Subject: powered wheelchair that stands its user up

Hello,

Our customers are wheelchair users who want to reach shelves, work at counters and load their legs every day without a second machine. We need a powered chair that drives like any other and lifts its user from sitting to standing. We expect to sell 250 a year at a middle price.

It must carry a 120 kg user. Raised, the thighs should reach at least 60 degrees from level, within 40 seconds. While standing, the user is held at knees and chest and may creep about on level indoor floors. Allow 1,200 N on the feet, 1,000 N at the knees, 600 N forward at the chest, and 750 N down on either armrest, even at its front end.

Seated, it should do at least 6 km/h, climb 1 in 12 ramps and come down a 50 mm kerb; it need not climb one. It has to pass an 800 mm clear doorway whichever way its wheels point, and stay under 1,350 mm long. The seat should be no higher than 580 mm, and people transfer from the side. Keep it below 125 kg with batteries, for our van lifts.

It runs on 24 V and charges from the usual three-pin XLR wheelchair charger. It will meet rain and spills, so IP44. If power fails, it must stay where it is, and an attendant must be able to push it. Where moving parts close on each other, leave 25 mm for fingers.

We are a small shop that welds steel tube and plate. We have no press shop, and money for simple moulds only. One fitter builds each chair, so it should go together with hand tools and be serviced the same way.

Regards

# The design

**Getting 120 kg up with one push**

The lift decides the layout, so I start there. A seat hinged at the front and raised 70 degrees would tip its back 70 degrees forward as well. A second actuator at the hip could correct that, but the two would have to stay in step under a standing person. I choose a parallelogram instead: the seat frame above, a lower link below, both 440 mm between pivots, so the back and armrests keep their angle throughout. One actuator then does the whole lift.

I size it as if the user and 20 kg of seat and back all hung at the hip: 140 × 9.81 × 0.44 = 604 N m when seated. The actuator pushes the lower link from the front middle of the base with a lever of 176 mm there, which makes 3.4 kN. The lever shrinks as the seat rises, and the need peaks near 45 degrees, at 427 N m / 0.107 m = 4.0 kN. A bought 6,000 N unit covers this. Its 150 mm stroke at 5 mm/s takes 30 s. A 100 mm stroke would be quicker, but the lift's 568 J over 0.1 m is already 5.7 kN on average. Its self-locking screw holds the user if power fails. Two 600 N gas springs beside it give 2 × 600 × 0.156 = 187 N m at the start, and I leave them out of the sizing.

The actuator's full 6 kN sets the steel around it. The tube it pushes on is 50 × 25 × 2.5 and sees about 235 MPa, so it is S355; S235 would be at yield. The lugs are S355 too, 5 mm thick to suit the actuator's 6.2 mm forks.

**Keeping a standing person inside the wheels**

Standing, the hips are up to 470 mm ahead of the drive axle and the feet about 740, while the front casters touch down at 495. Something must reach the floor further forward. Moving the main casters there fails: a 200 mm wheel with 40 mm trail sweeps a circle of 140 mm radius, straight through the footplate.

So the legrest brings its own small wheels. The seat frame reaches 50 mm past its front pivot and carries the legrest there, and short control links keep it upright. As the seat rises the legrest sinks, and its two 75 mm support casters land at 44 degrees. From there to the top it sinks another 18 mm, so rigid legs would lift the main casters off the floor. Each support caster therefore sits in a sprung plunger. At 65 degrees the spring is squeezed 27 mm and gives about 320 N; at 70 degrees 4 mm of travel remain. If the chair pitches, the plunger bottoms and the support is solid.

**Base, drive and batteries**

I considered drive wheels under the seat, for better grip. With the axle 300 mm further forward, the motors' tails, 285 mm ahead of it, would stand in the casters' swing. Rear drive keeps the front middle free for the actuator. The price is a light rear axle.

The tyres are standard 3.00-8, 356 mm across. On a 1 in 12 ramp, 232 kg needs 189 N, plus about 46 N of rolling drag: 235 × 0.178 / 2 = 21 N m a wheel. The bought gearmotors give 25 N m rated and 60 peak, and 106 rpm is 7.1 km/h. Their spring-applied brakes set without current, and hand levers free the wheels for pushing.

The motors lie along the frame, 274 mm apart between their cans. Two 40 Ah batteries side by side need 330 mm, so they stand in tandem, 197 wide, in a folded aluminium tray on the lower rails. The frame is S235 box tube, mostly 2 mm thick, with laser-cut plates.

**Where hands, knees and feet push**

With 750 N on the front of an armrest, the pad's front rod brings 750 × 274 / 110 = 1,870 N to the 20 × 20 × 2 bar. Counted without its web, the bar sees 1,870 × 91 / 725 = 235 MPa where it leaves its pivot plate. That is S235's yield; in S355 it holds with a factor of 1.5. The armrests flip back 100 degrees for transfers.

The knee bar is 22 × 1.5 tube in S355: 500 N × 156 mm / 464 mm³ = 168 MPa. Its arms slide in acetal-lined sleeves and latch at one of three depths, 20 mm apart. The footplate stands on a 40 × 25 tube that sees about 60 MPa in bending from 1,200 N, and bolts on at seven heights. The chest strap's halves are clamped to the back canes by two screws a side, 150 N each.

**Making 250 a year**

Laser cutting, sawing and welding need no tools beyond jigs. Welding pulls the frames, so I have bush seats and pivot threads reamed and tapped in line afterwards. Each link floats 1 mm between shims, which change sides to suit a frame up to 2 mm too wide or narrow. Link pivots are 10 mm shoulder screws in PTFE-lined bushes. Drive hubs are sand-cast and turned. Mould money goes to the caster rims, at 1,000 a year, the electronics lid, the key mat, the breaker's boot and the foam pads. The shroud is vacuum-formed, and the joystick pod's shells are printed in PA12.

**Power and leads**

The power board sits under a gasketed lid behind the batteries, and its motor bridges give their heat to the tray. Its six plugs differ in width or in the place of their coding rib, against mix-ups. The pod's latching button feeds the main relay's coil, so off also sets the brakes. A seat sensor slows the drive once the seat leaves its rest, and a tilt sensor bars standing beyond 3 degrees. The pod's lead runs under the right rail, through the lower link's tube, past the hip and under the armrest, where in-line plugs part it.

**Putting it together**

Guards, tray, electronics and batteries go in first, then drives and casters. The gas springs are pinned at free length, with the link lifted past its travel; the actuator's upper pin comes last. The actuator reaches only to 70 degrees, so a strap must first draw the link down 18 degrees, and hold it whenever that pin is out. Shroud, seat, legrest, back, cushion and knee unit follow. For battery service the shroud slides out backward with the seat down, because its slots for the buffer posts are open to the front.

**Against the brief**

- User, angle and time: the actuator has 6.0 kN for a need of 4.0; 70 degrees for 60; 30 s for 40, at rated speed. Met by calculation, to be repeated for the actuator with a hand release.
- Doorway: 696 mm over the tyres, 782 with both casters turned outward. Met, with 18 to spare.
- Length: about 1,175 mm seated, and 1,200 at the top of the lift, where the joystick pod is foremost; the limit is 1,350. Met.
- Seat height: 525 mm of 580. Met. Side transfer isn't shown: the armrests flip back, but the knee latches' knobs stand some 95 mm above the cushion at its front corners and must move.
- Mass: my budget was 98 kg, but the pieces add up to an estimated 112. Inside 125; to be weighed.
- Speed and ramp: 7.1 km/h for 6, and 21 N m of 25. Met by calculation. Creeping while raised: to be tested.
- Kerb: the anti-tip rollers are 55 mm up, so the drive wheels land. Nose-down, the support casters keep only about 5 mm. Met on paper; to be tested.
- Foot, knee and chest loads: the pieces worked out above hold, but the chest strap needs a new mount; the whole load path is to be tested.
- Armrests: to be tested. A sideways push adds to the bar's stress, and the bar is welded near its worst section. Both have to be worked out first, as has the bending of the M4 thumb screw that alone bears the front rod's 1,870 N.
- Charger: three-pin XLR socket under the pod's nose, for 4 A. Met up to that; the buyer must say whether their chargers give more.
- Power failure and pushing: brakes, self-locking screw and release levers. Met on paper; the effort of pushing is to be tested.
- IP44: missed at the battery poles, the rest to be tested. The poles' boots are open underneath: 3.4 mm between the terminal's sleeve and the battery let a 1 mm wire reach bare metal, so closed boots must replace them. The module and pod are gasketed. The breaker sits behind a vented cover, whose 5 mm slots pass the 1 mm wire that IP44 must stop, so it is sealed itself. A rubber boot, 29.6 mm wide inside on its 30 mm case, closes round its terminals and both 5 mm leads with 5 mm necks, and a sealing nut covers its reset button: no gap of 1 mm is left there.
- Fingers: the lower link stays at least 25 mm from the seat rails at both ends of the lift. Missed where the links pass the edges of the pivot plates, in the open, where the lower link lands on its buffers and nears the seat sensor, and where the armrests meet their stop pins. Removable soft covers must keep fingers out of these places; whether they fold clear of the links and wheels has to be tried. The main casters swing within 20 mm of the front hangers, their cover's edges and the lower rails, which must all move inward.
- One fitter, hand tools: the chair screws together, and its bushes and bearings can be drawn in with a bolt, but caster stems and clinched studs need a press. These must come ready fitted, and the build be tried.
- Cost: not costed. Pieces, moulds and hours must be priced to show a middle price.

Two weak spots must go. The actuator has no hand release, so a dead battery can leave someone standing: I need one that an attendant can reach and wind down by hand while the seat is up. If it is longer, its mounts must move and the lift's forces be worked out again. The back slides an estimated 80 mm along the trunk during a lift, which rubs skin and raises the chest strap: upholstery, strap and headrest must slide with the trunk, and what holds upholstery and strap at 600 N has to be worked out. The sling fills the canes from their lower ends to the bends, so the back must be laid out afresh to make room for the slide. Two points stay open. The drive wheels carry perhaps 40% of the weight seated and less during the lift, so the controller halves the speed downhill. Climbing the ramp asks for a grip of 235 / (0.4 × 2,276) = 0.26, to be tested in the wet. The footplate drops only to about 420 mm below the cushion, which is short for long legs: the buyer must say whom it should fit, as more drop needs a higher seat.

The model that follows has none of these new parts yet, nor the soft covers, the closed pole boots and the moved latches, hangers and rails, and no chair is released without them.

design.py (build123d, millimetres) builds the pieces and their assembly, and ends with product, the parts list, where each made piece names the folder of its shop programs. Its other words: bodies: what moves as one, the first standing still; joins: how the copies of a body hold; joints: a tree, each at 0 in the pose drawn; stops: copies that meet at the end of a range; loops: pins that close a linkage; rolls: how it runs on the floor; springs: their two ends; cables: drawn only; order: each copy with the way it comes from, and how far; show: about six seconds of the product at work; along: threaded on before the wire is fixed; carries: the load of its use; yearly: how many are made in a year; spec: the ratings, loads, sizes and flows of such a product; drives: what moves each axis; tools: tool points with their payload. Part 1 of 5:

FILE: design.py
"""Powered standing wheelchair, raised to its stand. It faces -y; y = 0 is the drive axle, +x the user's left."""
import math
from contextlib import contextmanager
from functools import cache

from build123d import *


# Stock
WALL, CORNER = 2, 3  # wall and outside corner radius of most box tube
PLATE, LINK, SHEET = 6, 8, 2  # frame plate, bushed links, folded sheet
RAIL_W, RAIL_H, SQUARE = 25, 40, 25
SLIM_W, SLIM_H = 20, 30  # tube of the seat, the lower link and the legrest
VENT = 4
CLEAR = {3: 3.4, 4: 4.5, 5: 5.5, 6: 6.6, 8: 8.5, 10: 10.5}
CRUSH_D, CRUSH_WALL, CRUSH_HOLE = 10, 1.5, 10.2  # sleeves where a bolt passes a tube
PILOT, TAPPING_CLEAR = 3.4, 4.8  # for ST4.2 tapping screws
# Machine screws in the frames and wheels that have no lock nut go in with medium thread-locker

# Link pivots: ISO 7379 shoulder screw 10 x 12 in a flanged bush 10 x 12; it is screwed into its plate and locked by a nut.
# Seats and threads are cut in line after welding. A link floats 1 between two shims, which change sides to suit a frame that is 2 too wide or narrow.
PIVOT_THREAD, PIN_THREAD = 8, 6
BUSH_SEAT, SHOULDER, FLANGE, SHIM, PLAY = 12, 12, 1, 1, 0.25
OUTER_X = 200  # inner face of the base's pivot plates and of the hip brackets
INNER_X = OUTER_X - SHOULDER  # outer face of the legrest's plates
LINK_X = INNER_X + SHIM + 2 * PLAY  # inner face of the links between them
KNEE_SHOULDER = SHOULDER - LINK + PLATE  # the knee's screw goes in from inside, through a bush in the legrest's plate: outside it lies behind the knee sleeve

# Lift linkage; pairs are (y, z), or (along, above) on a link
SEAT_ANGLE, SEAT_TOP = 65, 70  # as it stands, and the end of its travel
SEAT_PIVOT = (-620, 530)
SEAT_LENGTH = 440
LINK_OFFSET = (97, -137)  # lower link from seat frame: 25 stay between them for fingers
DROP_ARM, DROP_ANGLE, CONTROL_GAP = 50, 20, 130  # the legrest's parallelogram
ACTUATOR_FOOT, ACTUATOR_HEAD = (-525, 110), (199, -34)  # the actuator's end switches, at 320 and 470, end the lift
CLEVIS_SLOT, ACTUATOR_LUG_T = 6.2, 5  # each clevis of the actuator floats 1 on its coated lug
SPRING_FOOT, SPRING_HEAD, SPRING_X = (-405, 108), (157, -5), 71  # the gas springs keep 12 of their stroke when the user sits and 19 at the top
FINGER, POCKET_R = 25, 12  # a gap that a link closes stays this wide, and ends in round corners
PUSH_TUBE_W, PUSH_TUBE_H, PUSH_WALL = 50, 25, 2.5

# Base frame
RAIL_X = OUTER_X + PLATE + RAIL_W / 2
RAIL_Z = 320
RAIL_FRONT, RAIL_REAR = -545, 240
FRONT_Y, MIDDLE_Y, REAR_Y = -562.5, -300, 225  # cross tubes
CRADLE_X, CRADLE_Z, ANCHOR_Y = 80, 72.5, -522  # lower rails and their cross tube
ANCHOR_WALL, ANCHOR_CORNER = 3, 4.5  # the tube under the actuator
TIE = 20  # the tubes that tie the motor plates' lower ends to each other
RAIL_TOP, RAIL_BOTTOM = RAIL_Z + RAIL_H / 2, RAIL_Z - RAIL_H / 2
CRADLE_TOP = CRADLE_Z + SQUARE / 2
HORN_D, HORN_ROOT_Z, HORN_LENGTH, HORN_RISE, HORN_TOE = 35, 300, 218, 16, 8
HORN_COPE, HORN_SEAT, HORN_SEAT_L = 7, 32, 8  # the cap's bored seat
BUFFER_D, BUFFER_H, BUFFER_SLOT, POST_D = 25, 15, 30, 20  # shimmed so that the lower link lands on them as the actuator stops
BUFFER_X = LINK_X - SLIM_W / 2
SENSOR_X, SENSOR_Y, SENSOR_GAP, SENSOR_TAB = 100, -331, 4, 4  # its nuts set the gap to half its range
SENSOR_D, SENSOR_L, SENSOR_NUT = 18, 60, 4

# Covers
SHROUD_FRONT, SHROUD_H, SHROUD_T, SHROUD_FLANGE, SHROUD_EDGE = -455, 12, 3.1, 22, 7  # formed from 3 mm sheet, at its upper tolerance
SHROUD_SCREWS = (-420, -110, 200)
NOTCH_W, NOTCH_Y, NOTCH_R = 236, -292, 15  # for the actuator
GUARD_T, GUARD_SCREWS = 3, (-170, -50, 50)
GUARD_GAP = 8  # spacers keep each guard 25 from the seat pan and the hip's nuts, for fingers
COVER_T, COVER_HALF, COVER_SCREWS = SHEET, 97, (120, 270)
COVER_WING, BREAKER_Z = 25, 278

# Batteries and power module
BATTERY_L, BATTERY_W, BATTERY_H = 197, 165, 170  # 12 V 40 Ah AGM block
POLE_X, POLE_Y, POLE_DROP = 80, 58, 8
TRAY_Y, TRAY_L, TRAY_W, TRAY_LIP, TRAY_FLANGE, MAT_T = -30, 336, 196, 30, 26, 4
TRAY_BOLTS = (-120, 120)
TRAY_WINDOW, TAPE_T, TAPE_FITTED, BATTERY_STRAP_T = 110, 6, 4, 3  # foam tape under the strap, free and squeezed
TRAY_H = SHEET + MAT_T + BATTERY_H + TAPE_FITTED
LEAD_CLIP = (-50, TRAY_L / 2 + 12)
STRAP_BOLT_Y = TRAY_L / 2 + 17
BAY_Y = TRAY_Y + TRAY_L / 2 + SHEET  # the tray's rear wall, which carries the module
MODULE_Z, MODULE_W, MODULE_H, MODULE_T, MODULE_SCREW_X, MODULE_SCREW_Y = 176, 194, 168, 4, 70, 78
LID_W, LID_H, LID_R, LID_DEEP, LID_WALL, LID_FLANGE, LID_FLANGE_T = 168, 124, 7, 35, 2.5, 10.5, 3
LID_SCREWS = [(s * x, t * y) for x, y in ((LID_W / 2 + 6.5, 35), (42, LID_H / 2 + 6.5)) for s in (1, -1) for t in (1, -1)]
GASKET_T, GASKET_FITTED, GASKET_W, GROOVE_W = 2, 1.4, 3, 3.6  # foam gaskets of the module and the pod, free and squeezed
SEAL_T, SEAL_FITTED = 3, 2  # foam between the lid and the sockets' flanges
BOARD_W, BOARD_H, BOARD_T, STANDOFF, STANDOFF_D = 160, 116, 1.6, 4, 4.2
GAP_PAD, GAP_PAD_AT = (38, 18, 5), (42, 31)  # leads a motor bridge's heat into the plate and the tray
BOARD_HOLES = [(s * x, y) for x, y in ((75, -53), (75, 53), (20, 2.5)) for s in (1, -1)]
SOCKETS = {"left motor": (-42, 14), "battery": (0, 14), "right motor": (42, 14), "actuator": (-42, -9), "sensor": (0, -9), "bus": (42, -9)}
CODES = {"left motor": (30, -8), "battery": (24, 0), "right motor": (30, 8), "actuator": (18, -3), "sensor": (13, 0), "bus": (22, 4)}
POLE_PITCH, POLE_HOLE = {"left motor": 20, "battery": 13, "right motor": 20, "actuator": 8}, 3.5  # the heavy contacts
BRIDGES, CHIP_X, CHIP_Y = {"left motor": 1, "right motor": 1, "actuator": -1}, 10, {1: GAP_PAD_AT[1] + 1, -1: -33}  # two half bridges beside each socket, and the way their pins point
SOCKET_W, SOCKET_HIGH, SOCKET_DEEP, SOCKET_WALL, SOCKET_RIM, PLUG_H = 14, 38, 9, 2, 3, 50  # heights are above the board

# Drive wheels: tyre 3.00-8 on a 203 bead seat
WHEEL_X, WHEEL_D, WHEEL_W, BEAD_D, RIM_W, RIM_D, RIM_LIP = 310, 356, 76, 203, 48, 226, 6
SPOKES, SPOKE_W, SPOKE_T, BARREL_WALL = 6, 16, 12, 6
BOSS_D, BOSS_BACK, NUT_SEAT, NUT_ROOM = 50, 24, 20, 30
RING_T, RING_BORE, RING_BOLT_R = 4, 170, 92
SHAFT_D, KEY, KEY_L, KEY_SUNK = 17, 5, 40, 3  # DIN 6885 key
BEAD_GRIP, BEAD_STRETCH = 1, 0.025  # each flange of a rim squeezes its tyre, and the seat stretches it
AXLE_Z = WHEEL_D / 2
MOTOR_X, MOTOR_NOSE, MOTOR_BOLT_R = 219, 44, 46  # gearmotor's mounting face
GEARBOX_R, GEARBOX_DEEP, WORM_Y, WORM_Z, MOTOR_D, MOTOR_END, BRAKE_END = 56, 74, 48, -41, 82, 235, 285
TIP_BOLTS, TIP_AXLE = [(72, -8), (105, -22)], (265, -98)  # anti-tip arm from the axle; its roller clears a kerb of 50
ROLLER_D, ROLLER_W = 50, 20

# Front casters: tyre 200 x 50, stem bearings 6002, wheel bearings 608
HOUSING_D, HOUSING_BORE, HOUSING_Z, HOUSING_L, TOP_SEAT = 40, 30, 232, 146, 44
STEM_X, STEM_Y, TRAIL = RAIL_X + RAIL_W / 2 + HOUSING_D / 2, -535, 40
STEM_BEARING, WHEEL_BEARING, TIGHT = (15, 32, 9), (8, 22, 7), 0.02
PRESS = 0.07  # interference of the horns' caps and of bearings in plastics
STEM_COLLAR, STEM_COLLAR_D, STEM_HEAD, STEM_PRESS, STEM_NUT, STEM_THREAD = 7, 20, 4, 0.05, 12, 22
CASTER_D, CASTER_W, CASTER_BEAD, CASTER_RIM_W, CASTER_RIM_D, HUB_HALF, RIM_WALL, RIM_BOLT_R = 200, 50, 104, 36, 122, 24, 3, 33
RIM_BORE, RIM_FILLET = 18, RIM_WALL / 2  # between the bearings, and in the corners between the rim's walls
FORK_T, CROWN_T, FORK_GAP, AXLE_HOLE = 4, 8, 62, 8.2
CAP_D, CAP_H, CAP_SPIGOT = 36, 8, 5
SEAM_W, SEAM_DEEP, HOUSING_SEAM = 1.5, 0.5, 122
CAP_BORE = 32.2  # the upper bearing drops through it to its seat
CAP_RING, CAP_CORD, CAP_GROOVE = 29.5, 1.5, (29.8, 2)  # an O-ring, squeezed by a fifth, seals and holds the stem's cap

# Legrest, footplate and support casters
LEG_FOOT, LEG_LEAN, LEG_START, LEG_END = (-739, 130), 5, 32, 405
BOW_T, BOW_R, BOW_H, BOW_Z, BOW_DEEP, BOW_HALF = 3, 6, 50, 185, 105, 169
CALF_W, CALF_H, CALF_T = 300, 115, 32
FOOT_TILT, FOOT_T, FOOT_HALF, FOOT_TOE, FOOT_HEEL, FOOT_BOLTS = 10, 6, 155, 112, 122, (-125, -45, 45, 125)
TREAD_T, FOOT_SINK, FOOT_TUBE_Y = 2, 13.5, -32
LEG_PITCH, LEG_BOLTS = 18, (50, 104)
LEG_HOLES = [LEG_BOLTS[0] + k * LEG_PITCH for k in range(-1, 9)]  # the footplate goes 18 up and 90 down: 320 to 430 under the cushion, 20 more at the heel
FRONT_STUD, REAR_STUD, STAY_STUD, ROLLER_AXLE = (-815, 176), (-738, 146), (-700, 235), (-735, 45)
SPACER_D, SPACER_L = 18, 36
LUG_BOLTS = [(-824, 148), (-824, 127)]
LUG_BOTTOM, LUG_TOP = 116, 159
SUPPORT_Y, SUPPORT_D, SUPPORT_W, SUPPORT_TRAIL, SUPPORT_DROP = -794, 75, 20, 15, 62
SUPPORT_Z = SUPPORT_DROP + SUPPORT_D / 2
# Each support caster is screwed into a greased, sprung plunger: it lands at 44 degrees of lift with 140 N and bears 320 N at this stand.
# That keeps the weight on the braked wheels, and takes up the frames' tolerances and the tyres' wear. If the chair pitches, the plunger meets its socket's roof.
PLUNGER_D, PLUNGER_PLAY, PLUNGER_L, PLUNGER_BORE, PLUNGER_FLOOR = 30, 0.1, 62, 24.5, 12
PLUNGER_OUT, PLUNGER_IN, CLEAR_ANGLE = 15, 7, 40  # its travel from this stand, and a lift at which its wheel hangs clear
COIL_WIRE, COIL_D, COIL_TURNS, COIL_FREE = 3.2, 24, 10, 84
COIL_FITTED = PLUNGER_L - PLUNGER_FLOOR + PLUNGER_IN
SOCKET_H, SOCKET_SEAM = 70, 36
SOCKET_GUIDE, SOCKET_ROOF, ROOF_HOLE = 61, 3, 18
SOCKET_Z = SUPPORT_Z + PLUNGER_L + PLUNGER_IN - SOCKET_GUIDE
KEEPER_Z, KEEPER_SLOT = 17, 6  # a screw in the socket's back runs in the plunger's slot, and holds it in
SUPPORT_X = INNER_X + SPACER_L + LINK + PLATE + CAP_D / 2

# Knee support
KNEE_BAR, KNEE_TILT, BAR_D, BAR_WALL, BAR_HALF = (-828, 520), 6, 22, 1.5, 208
KNEE_ARM_D, KNEE_ARM_X, KNEE_ARM_START, KNEE_ARM_R, KNEE_ARM_END = 18, 240, 145, 27, 285
BAR_BOLTS, LATCH_Y, LATCH_PITCH, LATCH_PIN, LATCH_BOSS_H = (160, 195), 245, 20, 8, 23
LATCH_HOLES, LATCH_HOLE = [LATCH_Y + k * LATCH_PITCH for k in (-1, 0, 1)], LATCH_PIN + 0.3  # three depths
ARM_NOSE_L, ARM_NOSE_TIP, NOSE_PEG, NOSE_PEG_L, NOSE_SEAT = 20, 3, 8, 9, 11  # a cone on each arm lifts the latch's pin, which then drops in by itself and can't be parked
SLEEVE, SLEEVE_START, SLEEVE_END, SLEEVE_POST_Y = 25, 95, 275, 117
LINER_D, LINER_WALL, LATCH_NOSE = 21.8, 1.7, 16.5  # acetal liner of a sleeve; the latch's nose stands in its hole and keeps it there
PAD_X, PAD_W, PAD_H, PAD_T, PAD_HOLLOW = 84, 166, 150, 68, 20
PAD_PLATE_W, PAD_PLATE_H, PAD_PLATE_T, PAD_PLATE_R, CLAMP_X, CLAMP_BOLT = 90, 62, 6, 12, 36, 23
COLLAR_D, COLLAR_W, COLLAR_SLIT, SADDLE_W, SADDLE_WALL, SADDLE_GAP = 32, 18, 2, 10, 6, 1.5
COLLAR_BORE = BAR_D - 0.04  # it springs over the bar

# Seat
SEAT_RAIL_TOP, SEAT_RAIL_START, SEAT_RAIL_END, SEAT_CROSS = -67, 0, 437, (55, 395)
RAIL_DROP = SLIM_H - SEAT_RAIL_TOP  # from the seat's pivots to the underside of its rails
EAR_LOBE, EAR_TAIL = 15, -53  # the hip ear's tail, which stays behind the hip bracket
CUSHION_START, CUSHION_END, CUSHION_T, CUSHION_FRONT, CUSHION_REAR = 35, 412, 60, 185, 220
PIPING_D, PIPING_Z = 4, 40
CLOTH, PAN_REAR, PAN_SCREWS = 1, 197, (-120, 120)  # the pan passes between the hip brackets
LOWER_TUBE_GAP, LINK_EYE_R = 22, 15  # from a pivot to the tube's end, and the eye round it

# Back, chest strap and headrest
CANE_FOOT, BACK_LEAN, CANE_D, CANE_L, CANE_R, HANDLE_BEND, HANDLE_L = (-385, 955), 7, 25, 500, 50, 100, 135
CANE_X = OUTER_X - CANE_D / 2
CANE_START = 42  # its end stays a finger's width above the hip ear
HIP_HOLLOW, HIP_NOSE, HIP_HEEL = (-37, -59), (68, -68), (112, -85)  # the hip bracket's hollow, in the raised seat's frame, and the front and back of its leg
BACK_CROSS = (70, 440)
SLING_T, SLING_END, SLING_HALF = 1, 495, 198
BATTEN_W, BATTEN_T, HEM_W = 14, 3, 26  # each edge of the sling is hemmed round a batten, which takes the screws' load
HEM_T = BATTEN_T + 2 * SLING_T
SLING_SCREWS = [55 + 60 * k for k in range(8)]
BACK_PAD_W, BACK_PAD_START, BACK_PAD_END, BACK_PAD_T = 336, CANE_START + 3, 420, 35
STRAP_Z, STRAP_H, STRAP_T, STRAP_X, STRAP_REACH, STRAP_R, STRAP_LAP, STRAP_LEAN = 95, 105, 3, 175, 255, 115, 33, 11
STRAP_TAIL = 120  # the left half runs on under the right, down its side: they lap by 400 as drawn, and by 80 round a chest of 1300
STRAP_CLAMP_W, STRAP_SCREWS = 14, SLING_SCREWS[1:3]  # any two neighbours take the strap: it goes up to 240 higher for a taller user
HOOK_T, HOOK_H = 1, 100  # each half of its hook-and-loop tape
SOCKET_D, SOCKET_L, STEM_D, STEM_FIT = 28, 55, 16, 0.2  # a chromed stem in a socket that is reamed after welding
HEAD_Z, HEAD_STEM_Z, HEAD_STEM_R, HEAD_STEM_OUT, HEAD_PLATE_T = 522, 195, 25, 32, 4  # the stem lets the pad rise 220, to 780 above the cushion
HEAD_W, HEAD_H, HEAD_T, HEAD_HOLLOW = 230, 100, 62, 24
GRIP_D, GRIP_L = 31, 100

# Lap belt, stowed: a retractor on the left hip bracket and a buckle on the right; pairs are (y, z) from their bolt
BELT_BOLT, BELT_TAB_T, BELT_TAB_R = (-400, 950), 3, 10
REEL_AT, REEL_SIZE, REEL_IN = (-82, -3), (52, 42, 46), 16
BUCKLE_AT, BUCKLE_SIZE, BUCKLE_IN = (-60, 50), (40, 66, 34), 30

# Armrests; pairs are (y, z) from the pivot
ARM_PIVOT, ARM_TILT, ARM_FLIP = (-340, 992), 3, 100
ARM_EYE_R, ARM_EYE_L, STOP_D, STOP_L, STOP_REACH = 14, 85, 12, 18, (75, 45)
STUB_D, STUB_THREAD, ARM_BOSS_D, ARM_BUSH_SEAT, ARM_BUSH_L, ARM_FLANGE = 20, 20, 30, 23, 10, 1.5  # two flanged bushes 20 x 23 on a welded stub axle
ARM_EYE_X = OUTER_X + PLATE + ARM_FLANGE + 2 * PLAY
ARM_BAR, ARM_BAR_START, ARM_SOCKET_Y = 20, 9, -385
ARM_BAR_X, ARM_BOSS_L = ARM_EYE_X + LINK + ARM_BAR / 2, LINK + ARM_BAR
STUB_L = ARM_EYE_X + ARM_BOSS_L + ARM_FLANGE + PLAY - OUTER_X
GUIDE_D, GUIDE_L, GUIDE_Y, GUIDE_SCREW = 22, 75, (-190, -80), 55
ROD_X = ARM_BAR_X + ARM_BAR / 2 + GUIDE_D / 2
ROD_D, ROD_L, BALL_D = 12, 154, 20
ROD_PITCH, ROD_STEPS, ROD_HOLE = 12, 3, CLEAR[4]  # three heights of the pad
ROD_FIT = 0.3  # both guides are reamed in one jig after welding, and the rods are pinned in them before the plate is screwed on
ARM_PAD_X, ARM_PAD_Z, ARM_PAD_FRONT, ARM_PAD_L, ARM_PAD_W, ARM_PAD_H = 236, 92, -354, 400, 70, 56
ARM_PLATE_W, ARM_PLATE_T, ARM_TAB_H, ARM_TAB_R, END_SCREW = 48, 6, 45, 10, (12, 30)
END_PINS = [(10, 19), (10, 41)]  # two small screws beside it
RIB_T, RIB_H, RIB_START, RIB_END = 3, 28, 34, 320  # under the foam
BASE_START, BASE_END, BASE_SLOT, BASE_SCREWS = 20, 368, 12, [(15, 54), (15, 324)]  # the pad is bonded to a base that is screwed on from below

# Joystick pod, in its own frame: the shells part at z = 0, the nose points to -y
POD_X, POD_SEAT_Y, POD_SEAT_Z, POD_PLATE_T, POD_TILT = -243, -412, 53, 5, 25
POD_W, POD_L, POD_R, POD_LID, POD_WALL = 74, 170, 20, 16, 2.5
POD_LAND = 1.5  # the base's slopes end in an upright rim, not in a feather edge
POD_BASE_W, POD_BASE_L, POD_OVER = 60, 62, (-40, 52)  # flat underside, and the pod's middle from it
POD_SCREWS = [(x, y) for x in (-22, 22) for y in (-58, 66)]
POD_MOUNTS = [(-4, -17), (-4, 12)]
STICK_Y, STICK_BODY, STICK_DEEP, STICK_HOLE, STICK_SCREW, STICK_H, STICK_SWING = 32, 32, 24, 24, 12.5, 66, 18
KEYPAD_Y, KEYPAD_W, KEYPAD_L, KEYPAD_Z = -18, 60, 62, 5.8
KEYPAD_HOLES = [(x, y) for x in (-25, 25) for y in (-26, 26)]
KEYS_Y, KEY_D = 11.5, 9
KEYS = {"slower": (13, KEYS_Y - 7.5), "faster": (-13, KEYS_Y - 7.5), "horn": (0, KEYS_Y), "drive": (-13, KEYS_Y + 7.5), "lift": (13, KEYS_Y + 7.5)}
KEYPAD_BUS, KEYPAD_STICK, KEYPAD_CHARGE, KEYPAD_BUTTON = (21, 0), (0, 22), (-21, -7), (15, -23)  # sockets under the board
LAMPS = {"battery": [(x, -26) for x in (8, 0, -8)], "speed": [(x, -19) for x in (8, 0, -8)], "mode": [(x, 15) for x in (-24, 24)]}
PIPES, PIPE_D, PIPE_L = [at for row in LAMPS.values() for at in row], 3, 7
SOUNDER, SOUND_PORT, MEMBRANE_D, MEMBRANE_T = (-18, -18.5), 3, 8, 0.3  # the horn sounds through a port in the lid, which a membrane seals
BUTTON_Y, BUTTON_D, BUTTON_DEEP = -60, 12, 20  # on/off
CHARGE_HOLE, CHARGE_UP, CHARGE_DEEP, CHARGE_SCREWS = 24, 60, 19.5, [(-9.5, 12), (9.5, -12)]  # XLR chassis socket, D size
CHARGE_FRAME = (32, 50, 1.5)
NOSE_RIBS, NOSE_RIB_PITCH, NOSE_RIB, NOSE_ROWS = 7, 5, (2, 10, 1.5), (6, 93)  # a row of ribs under the charger socket, and one above it
BUS_D, GLAND_D, GLAND_X, GLAND_DOWN, GLAND_WALL = 5, 10, -6, 6.5, 4  # the lead leaves by the pod's tail
LEAD_PLUG_D, LEAD_PLUG_L, LEAD_FOOT = 13, 36, -250  # its in-line plugs pass the lower tube and the grommet's hole

# Cable clips, by their places along the tubes
CLIP_REACH, CLIP_T, CLIP_W = 9, 1, 8
RAIL_CLIPS, HANGER_CLIP = {1: (135, -170), -1: (135, -120, -390)}, 106  # the actuator's lead runs under the left rail, the bus under the right
CRADLE_CLIPS = (186, -290)  # on top of the left lower rail: no lead hangs under the frame
PLUG_CLIP_Y, PLUG_CLIP_REACH = -129, 12  # holds the pod's in-line socket under the armrest
GROMMET_AT, GROMMET_D = (-318, 945), 14

UP = (Align.CENTER, Align.CENTER, Align.MIN)
DOWN = (Align.CENTER, Align.CENTER, Align.MAX)
X, Y, Z = Vector(1, 0, 0), Vector(0, 1, 0), Vector(0, 0, 1)
SIDES = {1: "left", -1: "right"}


def swung(point, angle, about=(0, 0)):
    """A point of a link that is turned by an angle and pinned at `about`."""
    c, s = math.cos(math.radians(angle)), math.sin(math.radians(angle))
    return (about[0] + point[0] * c - point[1] * s, about[1] + point[0] * s + point[1] * c)


def less(point, origin):
    return (point[0] - origin[0], point[1] - origin[1])


LOWER_PIVOT = swung(LINK_OFFSET, 0, SEAT_PIVOT)
CONTROL_PIVOT = (SEAT_PIVOT[0], SEAT_PIVOT[1] - CONTROL_GAP)
DROP_EYE = swung((-DROP_ARM, 0), -DROP_ANGLE)
KNEE = swung(DROP_EYE, SEAT_ANGLE, SEAT_PIVOT)
SHIN = swung(DROP_EYE, SEAT_ANGLE, CONTROL_PIVOT)
HIP = swung((SEAT_LENGTH, 0), SEAT_ANGLE, SEAT_PIVOT)
LOWER_HIP = swung(LINK_OFFSET, 0, HIP)
LINK_REST_Z = LOWER_PIVOT[1] - SLIM_H / 2  # underside of the lower link when the user sits
SENSOR_Z = LOWER_PIVOT[1] - PUSH_TUBE_H / 2 - SENSOR_GAP
ARM_STOPS = [swung((-STOP_REACH[0], -ARM_EYE_R - STOP_D / 2), ARM_TILT, ARM_PIVOT),
             swung((-STOP_REACH[1], ARM_EYE_R + STOP_D / 2), ARM_TILT - ARM_FLIP, ARM_PIVOT)]


def pocket(wall, floor):
    """The middle of a round corner between a wall that lies along the raised seat rail, so far under its pivot, and a level floor."""
    top = math.radians(SEAT_TOP)
    return ((wall + floor * math.cos(top)) / math.sin(top), floor)


def strut(foot, head, angle):
    """Length and slope of a strut from the base to the lower link."""
    dy, dz = less(swung(head, angle, LOWER_PIVOT), foot)
    return math.hypot(dy, dz), math.degrees(math.atan2(dz, dy))


# Shapes that many pieces share

def outline(lobes):
    """A face bounded by tangents round circles (x, y, r), counter-clockwise; a negative radius is a hollow corner."""
    normals = []
    for (x1, y1, r1), (x2, y2, r2) in zip(lobes, lobes[1:] + lobes[:1]):
        normals.append(math.atan2(y2 - y1, x2 - x1) - math.acos((r1 - r2) / math.hypot(x2 - x1, y2 - y1)))
    on = lambda lobe, a: (lobe[0] + lobe[2] * math.cos(a), lobe[1] + lobe[2] * math.sin(a))
    edges = []
    for k, lobe in enumerate(lobes):
        a, b = normals[k - 1], normals[k]
        sweep_ = (b - a) % math.tau if lobe[2] > 0 else -((a - b) % math.tau)
        if lobe[2]:
            edges.append(Edge.make_three_point_arc(on(lobe, a), on(lobe, a + sweep_ / 2), on(lobe, b)))
        edges.append(Edge.make_line(on(lobe, b), on(lobes[(k + 1) % len(lobes)], b)))
    return Face(Wire(edges))


def strip(start, heading, t, moves):
    """The section of a folded strip along its middle line: a number is a straight, (angle, inside radius) a bend to the left."""
    at, sides = start, ([], [])
    for move in moves:
        if isinstance(move, tuple):
            angle, r = move[0], math.copysign(move[1] + t / 2, move[0])
            centre = swung((0, r), heading, at)
            for edges, off in zip(sides, (t / 2, -t / 2)):
                edges.append(Edge.make_three_point_arc(*(swung((0, off - r), heading + angle * k / 2, centre) for k in range(3))))
            heading += angle
            at = swung((0, -r), heading, centre)
        else:
            for edges, off in zip(sides, (t / 2, -t / 2)):
                edges.append(Edge.make_line(swung((0, off), heading, at), swung((move, off), heading, at)))
            at = swung((move, 0), heading, at)
    ends = [Edge.make_line(sides[0][0] @ 0, sides[1][0] @ 0), Edge.make_line(sides[0][-1] @ 1, sides[1][-1] @ 1)]
    return Face(Wire(sides[0] + sides[1] + ends))


def drill(at, along, d, depth):
    """A hole in the part that is being built."""
    with Locations(Plane(at, z_dir=along)):
        Cylinder(d / 2, depth, align=UP, mode=Mode.SUBTRACT)


def plate(lobes, t, holes=()):
    """Cut plate from z = 0 to t, with holes (x, y, d)."""
    with BuildPart() as part:
        extrude(outline(lobes), t, dir=Z)
        for x, y, d in holes:
            drill((x, y, 0), Z, d, t)
    return part.part


def corners(x0, y0, x1, y1, r):
    return [(x0 + r, y0 + r, r), (x1 - r, y0 + r, r), (x1 - r, y1 - r, r), (x0 + r, y1 - r, r)]


def box_tube(w, h, start, end, holes=(), copes=(), wall=WALL, corner=CORNER):
    """Box tube along z. Holes are (z, face, d, through); copes (z, d) are cut along y."""
    with BuildPart() as part:
        with BuildSketch(Plane.XY.offset(start)):
            RectangleRounded(w, h, corner)
            RectangleRounded(w - 2 * wall, h - 2 * wall, corner - wall, mode=Mode.SUBTRACT)
        extrude(amount=end - start)
        for z, face, d, through in holes:
            size = w if face.X else h
            drill(face * size / 2 + Z * z, -face, d, size if through else wall + 1)
        for z, d in copes:
            drill((0, h / 2, z), -Y, d, h)
    return part.part


def turned(points):
    """A piece turned about z from its half section (r, z)."""
    with BuildPart() as part:
        with BuildSketch(Plane.XZ):
            Polygon(*points, align=None)
        revolve(axis=Axis.Z)
    return part.part


def bushing(d, bore, length, edge=0.5):
    r, b = d / 2, bore / 2
    return turned([(b + edge, 0), (r - edge, 0), (r, edge), (r, length - edge), (r - edge, length), (b + edge, length), (b, length - edge), (b, edge)])


def seam(r, z):
    """The groove that rings a turned housing, as points of its half section."""
    return [(r, z), (r - SEAM_DEEP, z), (r - SEAM_DEEP, z + SEAM_W), (r, z + SEAM_W)]


def bent(d, wall, first, radius, angle, second):
    """Rod or tube that runs up z and bends toward +x."""
    with BuildPart() as part:
        with BuildLine(Plane.XZ) as path:
            leg = Line((0, 0), (0, first))
            bow = JernArc(leg @ 1, leg % 1, radius, -angle)
            Line(bow @ 1, bow @ 1 + bow % 1 * second)
        with BuildSketch():
            Circle(d / 2)
            if wall:
                Circle(d / 2 - wall, mode=Mode.SUBTRACT)
        sweep(path=path.line)
    return part.part


def cushion(lobes, high, edge, lean=3, inset=0):
    """A drafted block on an outline with its top edge rounded; inset gives the same block a skin further in."""
    slope = math.tan(math.radians(lean))
    with BuildPart() as part:
        loft([outline([(x, y, r - inset - z * slope) for x, y, r in lobes]).moved(Pos(0, 0, z)) for z in (0, high - inset)], ruled=True)
        fillet(part.faces().sort_by(Axis.Z)[-1].edges(), edge - inset)
    return part.part


def cover(lobes, high, edge):
    """A skin of stretch cloth that is drawn over a cushion and fastened round its foot."""
    with BuildPart() as part:
        add(cushion(lobes, high, edge))
        add(cushion(lobes, high, edge, inset=CLOTH), mode=Mode.SUBTRACT)
    return part.part


PAD_ROWS = [(0, 0.62, 0.50), (0.08, 0.76, 0.68), (0.22, 0.88, 0.84), (0.45, 0.965, 0.955), (0.72, 1, 1), (0.9, 0.975, 0.97), (1, 0.91, 0.89)]  # depth, width, height
PAD_PARTING = 0.72


def pad_hollow(w, h, t, hollow):
    """The trough that the knee or the head lies in."""
    chord = 0.78 * w
    r = (chord ** 2 / 4 + hollow ** 2) / (2 * hollow)
    return Solid.make_cylinder(r, 2 * h, Plane((0, -h, t - hollow + r), z_dir=Y))


def pad(w, h, t, hollow):
    """A domed pad on a flat back at z = 0, hollowed toward the user."""
    with BuildPart() as part:
        for depth, wide, high in PAD_ROWS:
            with BuildSketch(Plane.XY.offset(depth * t)):
                RectangleRounded(w * wide, h * high, 0.36 * h * high)
        loft()
        add(pad_hollow(w, h, t, hollow), mode=Mode.SUBTRACT)
    return part.part


def dome_cap(d, spigot):
    with BuildPart() as part:
        with BuildSketch(Plane.XZ):
            with BuildLine():
                Polyline((0, CAP_H), (0, -CAP_SPIGOT), (spigot / 2 - 0.6, -CAP_SPIGOT), (spigot / 2, 1 - CAP_SPIGOT), (spigot / 2, 0), (d / 2, 0), (d / 2, 2))
                TangentArc((0, CAP_H), (d / 2, 2), tangent=(1, 0))
            make_face()
        revolve(axis=Axis.Z)
    return part.part


# Base frame: MIG-welded steel tube and plate

def side_rail(side):
    return box_tube(RAIL_W, RAIL_H, RAIL_FRONT, RAIL_REAR, [(y, Y, PILOT, False) for y in SHROUD_SCREWS] + [(y, X * -side, PILOT, False) for y in GUARD_SCREWS]
                    + [(y, -Y, PILOT, False) for y in RAIL_CLIPS[side]])


def make_left_rail():
    return side_rail(1)


def make_right_rail():
    return side_rail(-1)


def make_rail_cap():
    return plate(corners(1 - RAIL_W / 2, 1 - RAIL_H / 2, RAIL_W / 2 - 1, RAIL_H / 2 - 1, CORNER - 1), SHEET)


def make_front_cross_tube():
    return box_tube(RAIL_W, RAIL_H, -OUTER_X, OUTER_X, [(0, -Y, VENT, False)])


def make_cross_tube():
    return box_tube(RAIL_W, RAIL_H, -OUTER_X - PLATE, OUTER_X + PLATE, [(SENSOR_X + CLIP_REACH, -Y, PILOT, False)])


def make_hanger():
    return box_tube(SQUARE, SQUARE, CRADLE_TOP, RAIL_BOTTOM, [(z, Y, PILOT, False) for z in COVER_SCREWS] + [(HANGER_CLIP, -Y, PILOT, False)])


def make_lower_rail():
    return box_tube(SQUARE, SQUARE, FRONT_Y - SQUARE / 2, REAR_Y + SQUARE / 2, [(TRAY_Y + y, Y, CRUSH_HOLE, True) for y in TRAY_BOLTS] + [(y, Y, PILOT, False) for y in CRADLE_CLIPS])


def crush_sleeve(length):
    with BuildPart() as part:
        Cylinder(CRUSH_D / 2, length, align=UP)
        drill((0, 0, 0), Z, CRUSH_D - 2 * CRUSH_WALL, length)
    return part.part


def make_crush_sleeve():
    return crush_sleeve(SQUARE)


def make_anchor_tube():
    half = CRADLE_X - SQUARE / 2
    return box_tube(SQUARE, SQUARE, -half, half, [(half / 2, -Y, VENT, False)], wall=ANCHOR_WALL, corner=ANCHOR_CORNER)


def make_tie_tube():
    return box_tube(TIE, TIE, CRADLE_X + SQUARE / 2, MOTOR_X, [(MOTOR_X - 60, -Y, VENT, False)])


def make_centre_tie():
    half = CRADLE_X - SQUARE / 2
    return box_tube(TIE, TIE, -half, half, [(0, -Y, VENT, False)])


def make_pivot_plate():
    """Carries the seat pivot (its origin), the lower link and the control link. Its shoulder hides the knee ear's heel over the whole lift, and the links cross its edges squarely."""
    control, foot, r = less(CONTROL_PIVOT, SEAT_PIVOT), RAIL_Z - SEAT_PIVOT[1], POCKET_R
    y, z = LINK_OFFSET
    lobes = [(0, 0, 13), (-31, -41, -38), (*control, 13), (-31, -171, -38), (52, foot - 18, 10), (140, foot - 18, 10), (140, foot + 15, 10), (y + LINK_EYE_R + r, foot + 25 + r, -r),
             (y, z, LINK_EYE_R), (*pocket(RAIL_DROP + r, z + LINK_EYE_R + r), -r), (*swung((0, r - RAIL_DROP), SEAT_TOP), r)]
    return plate(lobes, PLATE, [(x, y, PIVOT_THREAD) for x, y in ((0, 0), control, LINK_OFFSET)])


def motor_bolts():
    return [swung((MOTOR_BOLT_R, 0), 45 + 90 * k) for k in range(4)]


def make_motor_plate():
    """Stands between the rail and the tie tube; the gearmotor's nose slides out of its slot toward the front."""
    top, slot = RAIL_BOTTOM - AXLE_Z, MOTOR_NOSE + 0.5
    lobes = [(0, 0, GEARBOX_R), (0, CRADLE_Z - AXLE_Z, 14), (62, -80, -32), (*TIP_BOLTS[1], 16), (105, top, 0), (-50, top, 0)]
    with BuildPart() as part:
        add(plate(lobes, PLATE, [(62, 70, 60)] + [(x, y, CLEAR[8]) for x, y in motor_bolts() + TIP_BOLTS]))
        with BuildSketch():
            with Locations((-GEARBOX_R, 0)):
                SlotCenterToCenter(2 * GEARBOX_R, slot)
        extrude(amount=PLATE, mode=Mode.SUBTRACT)
    return part.part


def make_stem_housing():
    """Both bearing seats are bored to size after welding."""
    r, bore, seat, mouth, wide = HOUSING_D / 2, HOUSING_BORE / 2, (STEM_BEARING[1] - TIGHT) / 2, CAP_BORE / 2, STEM_BEARING[2]
    floor = HOUSING_L - TOP_SEAT
    return turned([(seat + 0.5, 0), (r - 0.5, 0), (r, 0.5), *seam(r, HOUSING_SEAM), (r, HOUSING_L - 1), (r - 1, HOUSING_L), (mouth + 0.5, HOUSING_L), (mouth, HOUSING_L - 0.5),
                   (mouth, floor + wide + 0.5), (seat, floor + wide), (seat, floor), (bore, floor), (bore, wide), (seat, wide), (seat, 0.5)])


def make_stem_gusset():
    """Fills the corner behind a stem housing, whose axis is its origin."""
    r = HOUSING_D / 2
    with BuildPart() as part:
        with BuildSketch():
            Polygon((-r, 14), (14, 8), (14, 20), (6 - r, 75), (-r, 75), align=None)
            Circle(r, mode=Mode.SUBTRACT)
        extrude(amount=LINK)
    return part.part


def make_horn():
    """Coped to the stem housing, whose axis passes through its origin."""
    axis = Vector(0, math.cos(math.radians(HORN_RISE)), math.sin(math.radians(HORN_RISE)))
    with BuildPart() as part:
        with BuildSketch(Plane.XY.offset(HORN_COPE)):
            Circle(HORN_D / 2)
            Circle(HORN_D / 2 - WALL, mode=Mode.SUBTRACT)
        extrude(amount=HORN_LENGTH - HORN_COPE)
        drill((0, 0, HORN_LENGTH), -Z, HORN_SEAT, HORN_SEAT_L)
        drill(axis * 35, -axis, HOUSING_D, 70)
        drill((0, -HORN_D / 2, 60), Y, VENT, WALL + 1)
    return part.part


HORN_CAP, STEM_CAP = (HORN_D + 3, HORN_SEAT + PRESS), (CAP_D, CAP_BORE - 0.2)  # rim and spigot


def make_horn_cap():
    return dome_cap(*HORN_CAP)


def make_stem_cap():
    floor, wide = CAP_GROOVE
    with BuildPart() as part:
        add(dome_cap(*STEM_CAP))
        with BuildSketch(Plane.XY.offset(-CAP_SPIGOT / 2)):
            Circle(CAP_D / 2)
            Circle(floor / 2, mode=Mode.SUBTRACT)
        extrude(amount=wide / 2, both=True, mode=Mode.SUBTRACT)
    return part.part


def make_actuator_foot():
    y, drop = ANCHOR_Y - ACTUATOR_FOOT[0], CRADLE_TOP - ACTUATOR_FOOT[1]
    return plate([(0, 0, 11), (y - SQUARE / 2 + 1, drop, 0), (y + SQUARE / 2 - 1, drop, 0)], ACTUATOR_LUG_T, [(0, 0, 10.2)])


def make_spring_foot():
    drop = CRADLE_TOP - SPRING_FOOT[1]
    return plate([(0, 0, 11), (-18, drop, 0), (18, drop, 0)], PLATE, [(0, 0, PIN_THREAD)])


POST_L, POST_THREAD = LINK_REST_Z - BUFFER_H - RAIL_TOP, 20


def make_buffer_post():
    with BuildPart() as part:
        add(bushing(POST_D, 5, POST_L))
        drill((0, 0, POST_L), -Z, 6, POST_THREAD)
    return part.part


def make_sensor_tab():
    r, back = SENSOR_D / 2 + 6, MIDDLE_Y - RAIL_W / 2 - SENSOR_Y
    return plate([(0, 0, r), (r, back, 0), (-r, back, 0)], SENSOR_TAB, [(0, 0, SENSOR_D + 0.5)])


def make_anti_tip_arm():
    return plate([(*TIP_BOLTS[0], 13), (*TIP_AXLE, 11), (*TIP_BOLTS[1], 18)], PLATE, [(x, y, CLEAR[8]) for x, y in TIP_BOLTS] + [(*TIP_AXLE, PIN_THREAD)])


# Battery tray, covers and power module

def tray_bolts():
    return [(s * CRADLE_X, y) for s in SIDES for y in TRAY_BOLTS]


def module_screws():
    return [(s * MODULE_SCREW_X, t * MODULE_SCREW_Y) for s in SIDES for t in SIDES]


def make_battery_tray():
    t, r = SHEET, SHEET
    flange, wall, lip = TRAY_FLANGE - r - t, TRAY_H - 2 * (r + t), TRAY_LIP - r - t
    walls = strip((-TRAY_L / 2 - TRAY_FLANGE, TRAY_H - t / 2), 0, t, [flange, (-90, r), wall, (90, r), TRAY_L - 2 * r, (90, r), wall, (-90, r), flange])
    lips = strip((-TRAY_W / 2 - r - t / 2, TRAY_LIP), -90, t, [lip, (90, r), TRAY_W, (90, r), lip])
    with BuildPart() as part:
        extrude(Plane.YZ * walls, TRAY_W / 2, both=True)
        extrude(Plane.XZ * lips, TRAY_L / 2 - 8, both=True)
        for x, y in tray_bolts():
            drill((x, y, 0), Z, CLEAR[6], t)
        for s in SIDES:
            drill((0, s * STRAP_BOLT_Y, TRAY_H), -Z, CLEAR[5], t)
        for x, z in module_screws():
            drill((x, TRAY_L / 2, MODULE_Z - CRADLE_TOP + z), Y, 4, t)
        drill((*LEAD_CLIP, TRAY_H), -Z, PILOT, t)
        with BuildSketch():
            with GridLocations(0, BATTERY_W, 1, 2):
                RectangleRounded(TRAY_WINDOW, TRAY_WINDOW, 15)
        extrude(amount=t, mode=Mode.SUBTRACT)
    return part.part


def make_battery_mat():
    return plate(corners(-TRAY_W / 2, -BATTERY_W, TRAY_W / 2, BATTERY_W, 6), MAT_T, [(x, y, 14) for x, y in tray_bolts()])


def make_battery_strap():
    return plate(corners(-15, -STRAP_BOLT_Y - 9, 15, STRAP_BOLT_Y + 9, 5), BATTERY_STRAP_T, [(0, s * STRAP_BOLT_Y, CLEAR[5]) for s in SIDES])


def cover_screws():
    return [(s * CRADLE_X, z) for s in SIDES for z in COVER_SCREWS]


def make_front_cover():
    return plate(corners(-COVER_HALF, CRADLE_Z - 8, COVER_HALF, RAIL_TOP - 4, 10), COVER_T, [(x, z, TAPPING_CLEAR) for x, z in cover_screws()])


def make_rear_cover():
    """Lies on the rear hangers at y = 0; its wings cover the hangers' outer sides."""
    t, wing = COVER_T, COVER_WING
    section = strip((-COVER_HALF - 1.5 * t, -wing), 90, t, [wing - t, (-90, t), 2 * COVER_HALF, (-90, t), wing - t])
    with BuildPart() as part:
        extrude(section.moved(Pos(0, 0, CRADLE_Z - 8)), RAIL_BOTTOM - CRADLE_Z + 4, dir=Z)
        for x, z in cover_screws():
            drill((x, 0, z), Y, TAPPING_CLEAR, t)
        drill((0, 0, BREAKER_Z), Y, 12.2, t)
        with BuildSketch(Plane.XZ):
            with Locations((0, MODULE_Z)), GridLocations(0, 14, 1, 6):
                SlotOverall(90, 5)  # vents
        extrude(amount=-t, mode=Mode.SUBTRACT)
    return part.part


SHROUD_HALF = RAIL_X + RAIL_W / 2


def shroud_dome(inset):
    lobes = corners(SHROUD_FLANGE - SHROUD_HALF, SHROUD_FRONT + 10, SHROUD_HALF - SHROUD_FLANGE, RAIL_REAR - 10, 45)
    return cushion(lobes, SHROUD_H, SHROUD_EDGE, 8, inset)


def shroud_notch():
    return corners(-NOTCH_W / 2, SHROUD_FRONT - 30, NOTCH_W / 2, NOTCH_Y, NOTCH_R)


def make_shroud():
    """Its slots for the buffer posts are open to the front, so that it slides out backward while the seat is down."""
    with BuildPart() as part:
        with Locations((0, (SHROUD_FRONT + RAIL_REAR) / 2, 0)):
            Box(2 * SHROUD_HALF - 1, RAIL_REAR - SHROUD_FRONT, SHROUD_T, align=UP)
        add(shroud_dome(0))
        add(shroud_dome(SHROUD_T), mode=Mode.SUBTRACT)
        extrude(outline(shroud_notch()), SHROUD_H, dir=Z, mode=Mode.SUBTRACT)
        with BuildSketch():
            with Locations(*[(s * BUFFER_X, SHROUD_FRONT) for s in SIDES]):
                SlotCenterToCenter(2 * (MIDDLE_Y - SHROUD_FRONT), BUFFER_SLOT, rotation=90)
        extrude(amount=SHROUD_H, mode=Mode.SUBTRACT)
        for s in SIDES:
            for y in SHROUD_SCREWS:
                drill((s * RAIL_X, y, 0), Z, TAPPING_CLEAR, SHROUD_T)
    return part.part


def make_side_guard():
    lobes = [(-425, 485, 15), (-425, 455, 15), (-190, RAIL_Z, 15), (65, RAIL_Z, 15), (65, 450, 15)]
    return plate(lobes, GUARD_T, [(y, RAIL_Z, TAPPING_CLEAR) for y in GUARD_SCREWS])


def make_module_plate():
    holes = [(x, y, CLEAR[4]) for x, y in module_screws()] + [(x, y, STANDOFF_D) for x, y in BOARD_HOLES] + [(x, y, 3) for x, y in LID_SCREWS]
    return plate(corners(-MODULE_W / 2, -MODULE_H / 2, MODULE_W / 2, MODULE_H / 2, 6), MODULE_T, holes)


def lid_plan(out=0):
    return corners(-LID_W / 2 - out, -LID_H / 2 - out, LID_W / 2 + out, LID_H / 2 + out, LID_R + out)

def lid_ring(wide, high):
    """A band under the lid's wall and flange."""
    with BuildPart() as part:
        extrude(outline(lid_plan(0.5 + wide / 2)), high, dir=Z)
        extrude(outline(lid_plan(0.5 - wide / 2)), high, dir=Z, mode=Mode.SUBTRACT)
    return part.part


def lid_shell(inset):
    return cushion(lid_plan(), LID_DEEP, 4, 1.5, inset)


def make_module_lid():
    """Shut all round: one gasket lies in the groove of its flange, another round the sockets."""
    with BuildPart() as part:
        add(lid_shell(0))
        extrude(outline(lid_plan(LID_FLANGE)), LID_FLANGE_T, dir=Z)
        fillet(part.faces().filter_by(Plane.XY).sort_by(Axis.Z)[1].inner_wires()[0].edges(), 1)
        add(lid_shell(LID_WALL), mode=Mode.SUBTRACT)
        add(lid_ring(GROOVE_W, GASKET_FITTED), mode=Mode.SUBTRACT)
        with BuildSketch(Plane.XY.offset(LID_DEEP)):
            for name, at in SOCKETS.items():
                with Locations(at):
                    RectangleRounded(CODES[name][0] + 1, SOCKET_W + 1, 3.5)
        extrude(amount=-LID_WALL, mode=Mode.SUBTRACT)
        for x, y in LID_SCREWS:
            drill((x, y, 0), Z, CLEAR[3], LID_FLANGE_T)
    return part.part


def make_lid_gasket():
    return lid_ring(GASKET_W, GASKET_T)


def make_socket_gasket():
    (x, top), (_, bottom) = SOCKETS["right motor"], SOCKETS["bus"]
    half, over = x + CODES["right motor"][0] / 2 + SOCKET_RIM + 1, SOCKET_W / 2 + SOCKET_RIM + 1
    with BuildPart() as part:
        extrude(outline(corners(-half, bottom - over, half, top + over, 6)), SEAL_T, dir=Z)
        with BuildSketch():
            for name, at in SOCKETS.items():
                with Locations(at):
                    RectangleRounded(CODES[name][0], SOCKET_W, 3)
        extrude(amount=SEAL_T, mode=Mode.SUBTRACT)
    return part.part


def make_power_board():
    return plate(corners(-BOARD_W / 2, -BOARD_H / 2, BOARD_W / 2, BOARD_H / 2, 3), BOARD_T, [(x, y, 3.2) for x, y in BOARD_HOLES]
                 + [(SOCKETS[name][0] + s * pitch / 2, SOCKETS[name][1], POLE_HOLE) for name, pitch in POLE_PITCH.items() for s in SIDES])


# Wheels and casters

def ring_bolts():
    return [swung((RING_BOLT_R, 0), 360 / SPOKES * k) for k in range(SPOKES)]


def hub_casting(stock=0):
    """The hub before it is bored, with machining stock on its seat and faces; it parts at the lip."""
    inner, lip, face, draft = BEAD_D / 2 - BARREL_WALL, RIM_W / 2, RIM_W / 2 + RIM_LIP, math.tan(math.radians(2))
    back, seat = -lip - stock, BEAD_D / 2 + stock
    with BuildPart() as part:
        with BuildSketch(Plane.XZ):
            corner = [(seat + stock / 2, lip - 2.5 * stock), (seat + 2 * stock, lip - stock)] if stock else [(seat, lip)]
            Polygon((inner + (face - back) * draft, back), (seat, back), *corner, (RIM_D / 2 + 0.9 * stock, lip - stock), (RIM_D / 2 + stock, face), (inner, face), align=None)
            Polygon((0, -BOSS_BACK - stock), (BOSS_D / 2 - (face + BOSS_BACK + stock) * draft, -BOSS_BACK - stock), (BOSS_D / 2, face), (0, face), align=None)
        revolve(axis=Axis.Z)
        with BuildSketch(Plane.YZ.offset(BOSS_D / 2 - 8)) as spoke:
            Polygon((-SPOKE_W / 2, face), (2 - SPOKE_W / 2, face - SPOKE_T), (SPOKE_W / 2 - 2, face - SPOKE_T), (SPOKE_W / 2, face), align=None)
            fillet(spoke.vertices().group_by(Axis.Y)[0], 3)
        arm = extrude(amount=inner - BOSS_D / 2 + 10, mode=Mode.PRIVATE)
        with PolarLocations(0, SPOKES):
            add(arm)
        lug = loft([outline([(RING_BOLT_R, 0, r), (BEAD_D / 2 - 2.5, -r - 4, 0), (BEAD_D / 2 - 2.5, r + 4, 0)]).moved(Pos(0, 0, z))
                    for z, r in ((back, 8.5 - (face - back) * draft), (face, 8.5))], ruled=True, mode=Mode.PRIVATE)
        with PolarLocations(0, SPOKES):
            add(lug)  # for the ring's screws
    return part.part


KEYWAY_TO = SHAFT_D / 2 + 2.3
RING_THREAD, RING_DRILL = 12, 17


def make_drive_hub():
    with BuildPart() as part:
        add(hub_casting())
        drill((0, 0, -BOSS_BACK), Z, SHAFT_D, BOSS_BACK + NUT_SEAT)
        drill((0, 0, NUT_SEAT), Z, NUT_ROOM, RIM_W)
        with Locations((KEYWAY_TO / 2, 0, -BOSS_BACK)):
            Box(KEYWAY_TO, KEY, BOSS_BACK + NUT_SEAT, align=UP, mode=Mode.SUBTRACT)
        for x, y in ring_bolts():
            drill((x, y, -RIM_W / 2), Z, 5, RING_THREAD)
            drill((x, y, -RIM_W / 2), Z, 4.2, RING_DRILL)
    return part.part


def make_rim_ring():
    with BuildPart() as part:
        with BuildSketch():
            Circle(RIM_D / 2)
            Circle(RING_BORE / 2, mode=Mode.SUBTRACT)
            with Locations(*ring_bolts()):
                Circle(CLEAR[5] / 2, mode=Mode.SUBTRACT)
        extrude(amount=RING_T)
    return part.part


CROWN_Z = HOUSING_Z - STEM_COLLAR  # top of the fork
FORK_DROP = CROWN_Z - CASTER_D / 2


CROWN_FRONT, CROWN_REAR = -22, 30


def make_fork_crown():
    return plate(corners(-FORK_GAP / 2, CROWN_FRONT, FORK_GAP / 2, CROWN_REAR, 1), CROWN_T, [(0, 0, STEM_BEARING[0])])


def make_fork_cheek():
    """Its origin lies on the stem's axis, in the top of the crown."""
    lobes = [(CROWN_FRONT + 2, -2, 4), (CROWN_FRONT + 18, -24, 20), (TRAIL, -FORK_DROP, 13), (CROWN_REAR, -45, 20), (CROWN_REAR - 2, -2, 4)]
    return plate(lobes, FORK_T, [(TRAIL, -FORK_DROP, AXLE_HOLE)])


STEM_NUT_Z = 2 * STEM_COLLAR + HOUSING_L - TOP_SEAT + STEM_BEARING[2]
STEM_SHOULDER = STEM_NUT_Z - 3  # inside the upper collar


def make_caster_stem():
    """Pressed through the fork's crown, whose top is z = 0; its nut draws crown, collars, inner rings and spacer together."""
    r, seat, head, screw_ = STEM_BEARING[0] / 2, (STEM_BEARING[0] + STEM_PRESS) / 2, STEM_COLLAR_D / 2, STEM_NUT / 2
    low, top = -CROWN_T - STEM_HEAD, STEM_SHOULDER + STEM_THREAD
    return turned([(0, low), (head - 0.5, low), (head, low + 0.5), (head, -CROWN_T), (seat, -CROWN_T), (seat, -1), (r, -0.5), (r, STEM_SHOULDER - 0.5), (r - 0.5, STEM_SHOULDER),
                   (screw_, STEM_SHOULDER), (screw_, top - 1.2), (screw_ - 1.2, top), (0, top)])


STEM_RING = (STEM_COLLAR_D, STEM_BEARING[0] + 0.25, STEM_COLLAR, 0.3)
STEM_SPACER = (STEM_COLLAR_D, STEM_BEARING[0] + 1, HOUSING_L - TOP_SEAT - STEM_BEARING[2], 0.3)
HUB_SPACER = (12, AXLE_HOLE, 2 * (HUB_HALF - WHEEL_BEARING[2]), 0.3)
AXLE_SPACER = (12, AXLE_HOLE, FORK_GAP / 2 - HUB_HALF, 0.3)


def make_stem_collar():
    return bushing(*STEM_RING)


def make_stem_spacer():
    return bushing(*STEM_SPACER)


def make_hub_spacer():
    return bushing(*HUB_SPACER)


def make_axle_spacer():
    return bushing(*AXLE_SPACER)


def rim_bolts():
    return [swung((RIM_BOLT_R, 0), 90 * k) for k in range(4)]


RIM_SEAT = WHEEL_BEARING[1] - PRESS


def caster_rim(stock):
    """One of two like halves that meet at z = 0, with stock left in the bearing's seat."""
    w, bead, lip, seat = RIM_WALL, CASTER_BEAD / 2, CASTER_RIM_W / 2, RIM_SEAT / 2
    floor = HUB_HALF - WHEEL_BEARING[2]
    heel, lip_root, mouth, barrel_root, hub_root = (bead - 0.4, 0), (bead, lip), (bead - w, lip + w), (bead - w - 0.4, w), (seat + w + 0.4, w)
    with BuildPart() as part:
        with BuildSketch(Plane.XZ) as section:
            Polygon((RIM_BORE / 2, 0), heel, lip_root, (CASTER_RIM_D / 2, lip), (CASTER_RIM_D / 2, lip + w), mouth, barrel_root, hub_root,
                    (seat + w, HUB_HALF), (seat - stock / 2, HUB_HALF), (seat - stock, floor), (RIM_BORE / 2 + 0.3, floor), align=None)
            for points, r in (((lip_root, barrel_root, hub_root), RIM_FILLET), ((heel, mouth), RIM_FILLET + w)):
                fillet([section.vertices().sort_by_distance(point)[0] for point in points], r)
        revolve(axis=Axis.Z)
        with BuildSketch(Plane.YZ.offset(seat + 1)):
            Polygon((-1.2, w - 1), (1.2, w - 1), (0.9, lip), (-0.9, lip), align=None)
        rib = extrude(amount=bead - seat - 3, mode=Mode.PRIVATE)
        with PolarLocations(0, 4, 45):
            add(rib)
        for x, y in rim_bolts():
            drill((x, y, 0), Z, CLEAR[5], w)
    return part.part


def make_caster_rim():
    return caster_rim(0)


# Seat frame and lower link; x runs from the front pivot toward the hip

def make_seat_rail():
    return box_tube(SLIM_W, SLIM_H, SEAT_RAIL_START, SEAT_RAIL_END)


def make_seat_cross_tube():
    return box_tube(SLIM_W, SLIM_H, SLIM_W - LINK_X, LINK_X - SLIM_W, [(x, Y, PILOT, False) for x in PAN_SCREWS])


def make_knee_ear():
    low = SEAT_RAIL_TOP - SLIM_H + 12
    return plate([(*DROP_EYE, 16), (9, low, 8), (80, low, 8), (0, 0, 18)], LINK, [(0, 0, BUSH_SEAT), (*DROP_EYE, PIVOT_THREAD)])


def make_hip_ear():
    """A sector that covers the hip bracket's hollow over the whole lift, so that no window opens between them; its rim is an arc about the pivot."""
    low, tail = 8 - RAIL_DROP, swung((RAIL_DROP - EAR_LOBE + 0.5, 0), EAR_TAIL)
    return plate([(0, 0, 18), (-30, SEAT_RAIL_TOP + 8, -12), (-65, low + 10, 8), (-65, low, 8), (0, 0, RAIL_DROP), (*tail, EAR_LOBE)], LINK, [(0, 0, BUSH_SEAT)])


def seat_plan(rear, r=35):
    return [(r - CUSHION_FRONT, CUSHION_START + r, r), (CUSHION_FRONT - r, CUSHION_START + r, r), (rear - r, CUSHION_END - r, r), (r - rear, CUSHION_END - r, r)]


def make_seat_pan():
    return plate(seat_plan(PAN_REAR), SHEET, [(x, y, TAPPING_CLEAR) for x in PAN_SCREWS for y in SEAT_CROSS])


SEAT_PAD = (seat_plan(CUSHION_REAR), CUSHION_T, 20)
BACK_PAD = (corners(-BACK_PAD_W / 2, BACK_PAD_START, BACK_PAD_W / 2, BACK_PAD_END, 40), BACK_PAD_T, 22)


def make_seat_foam():
    with BuildPart() as part:
        add(cushion(*SEAT_PAD, inset=CLOTH))
        with Locations(*[(x, y) for x in PAN_SCREWS for y in SEAT_CROSS]):
            Cone(7, 6, 5, align=UP, mode=Mode.SUBTRACT)  # room for the pan's screws
    return part.part


def make_seat_cover():
    return cover(*SEAT_PAD)


def make_seat_piping():
    """Sewn into the seam between the cover's top and its side."""
    out = PIPING_D / 2 - PIPING_Z * math.tan(math.radians(3))
    path = outline([(x, y, r + out) for x, y, r in seat_plan(CUSHION_REAR)]).outer_wire().moved(Pos(0, 0, PIPING_Z))
    with BuildPart() as part:
        with BuildSketch(Plane(path @ 0, z_dir=path % 0)):
            Circle(PIPING_D / 2)
        sweep(path=path)
    return part.part


def make_lower_tube():
    return box_tube(SLIM_W, SLIM_H, LOWER_TUBE_GAP, SEAT_LENGTH - LOWER_TUBE_GAP)


def make_push_tube():
    return box_tube(PUSH_TUBE_W, PUSH_TUBE_H, SLIM_W - LINK_X, LINK_X - SLIM_W, [(120, -Y, VENT, False)], wall=PUSH_WALL)


def make_link_eye():
    return plate([(0, 0, LINK_EYE_R), (75, 0, 9)], LINK, [(0, 0, BUSH_SEAT)])


def make_actuator_head():
    up = -PUSH_TUBE_H / 2 - ACTUATOR_HEAD[1]
    return plate([(0, 0, 10), (PUSH_TUBE_W / 2 - CORNER, up, 0), (-10, up, 0)], ACTUATOR_LUG_T, [(0, 0, 10.2)])


def make_spring_head():
    x, y, half = ACTUATOR_HEAD[0] - PUSH_TUBE_W / 2 - SPRING_HEAD[0], -SPRING_HEAD[1], PUSH_TUBE_H / 2 - CORNER
    return plate([(0, 0, 10), (x, y - half, 0), (x, y + half, 0)], PLATE, [(0, 0, PIN_THREAD)])
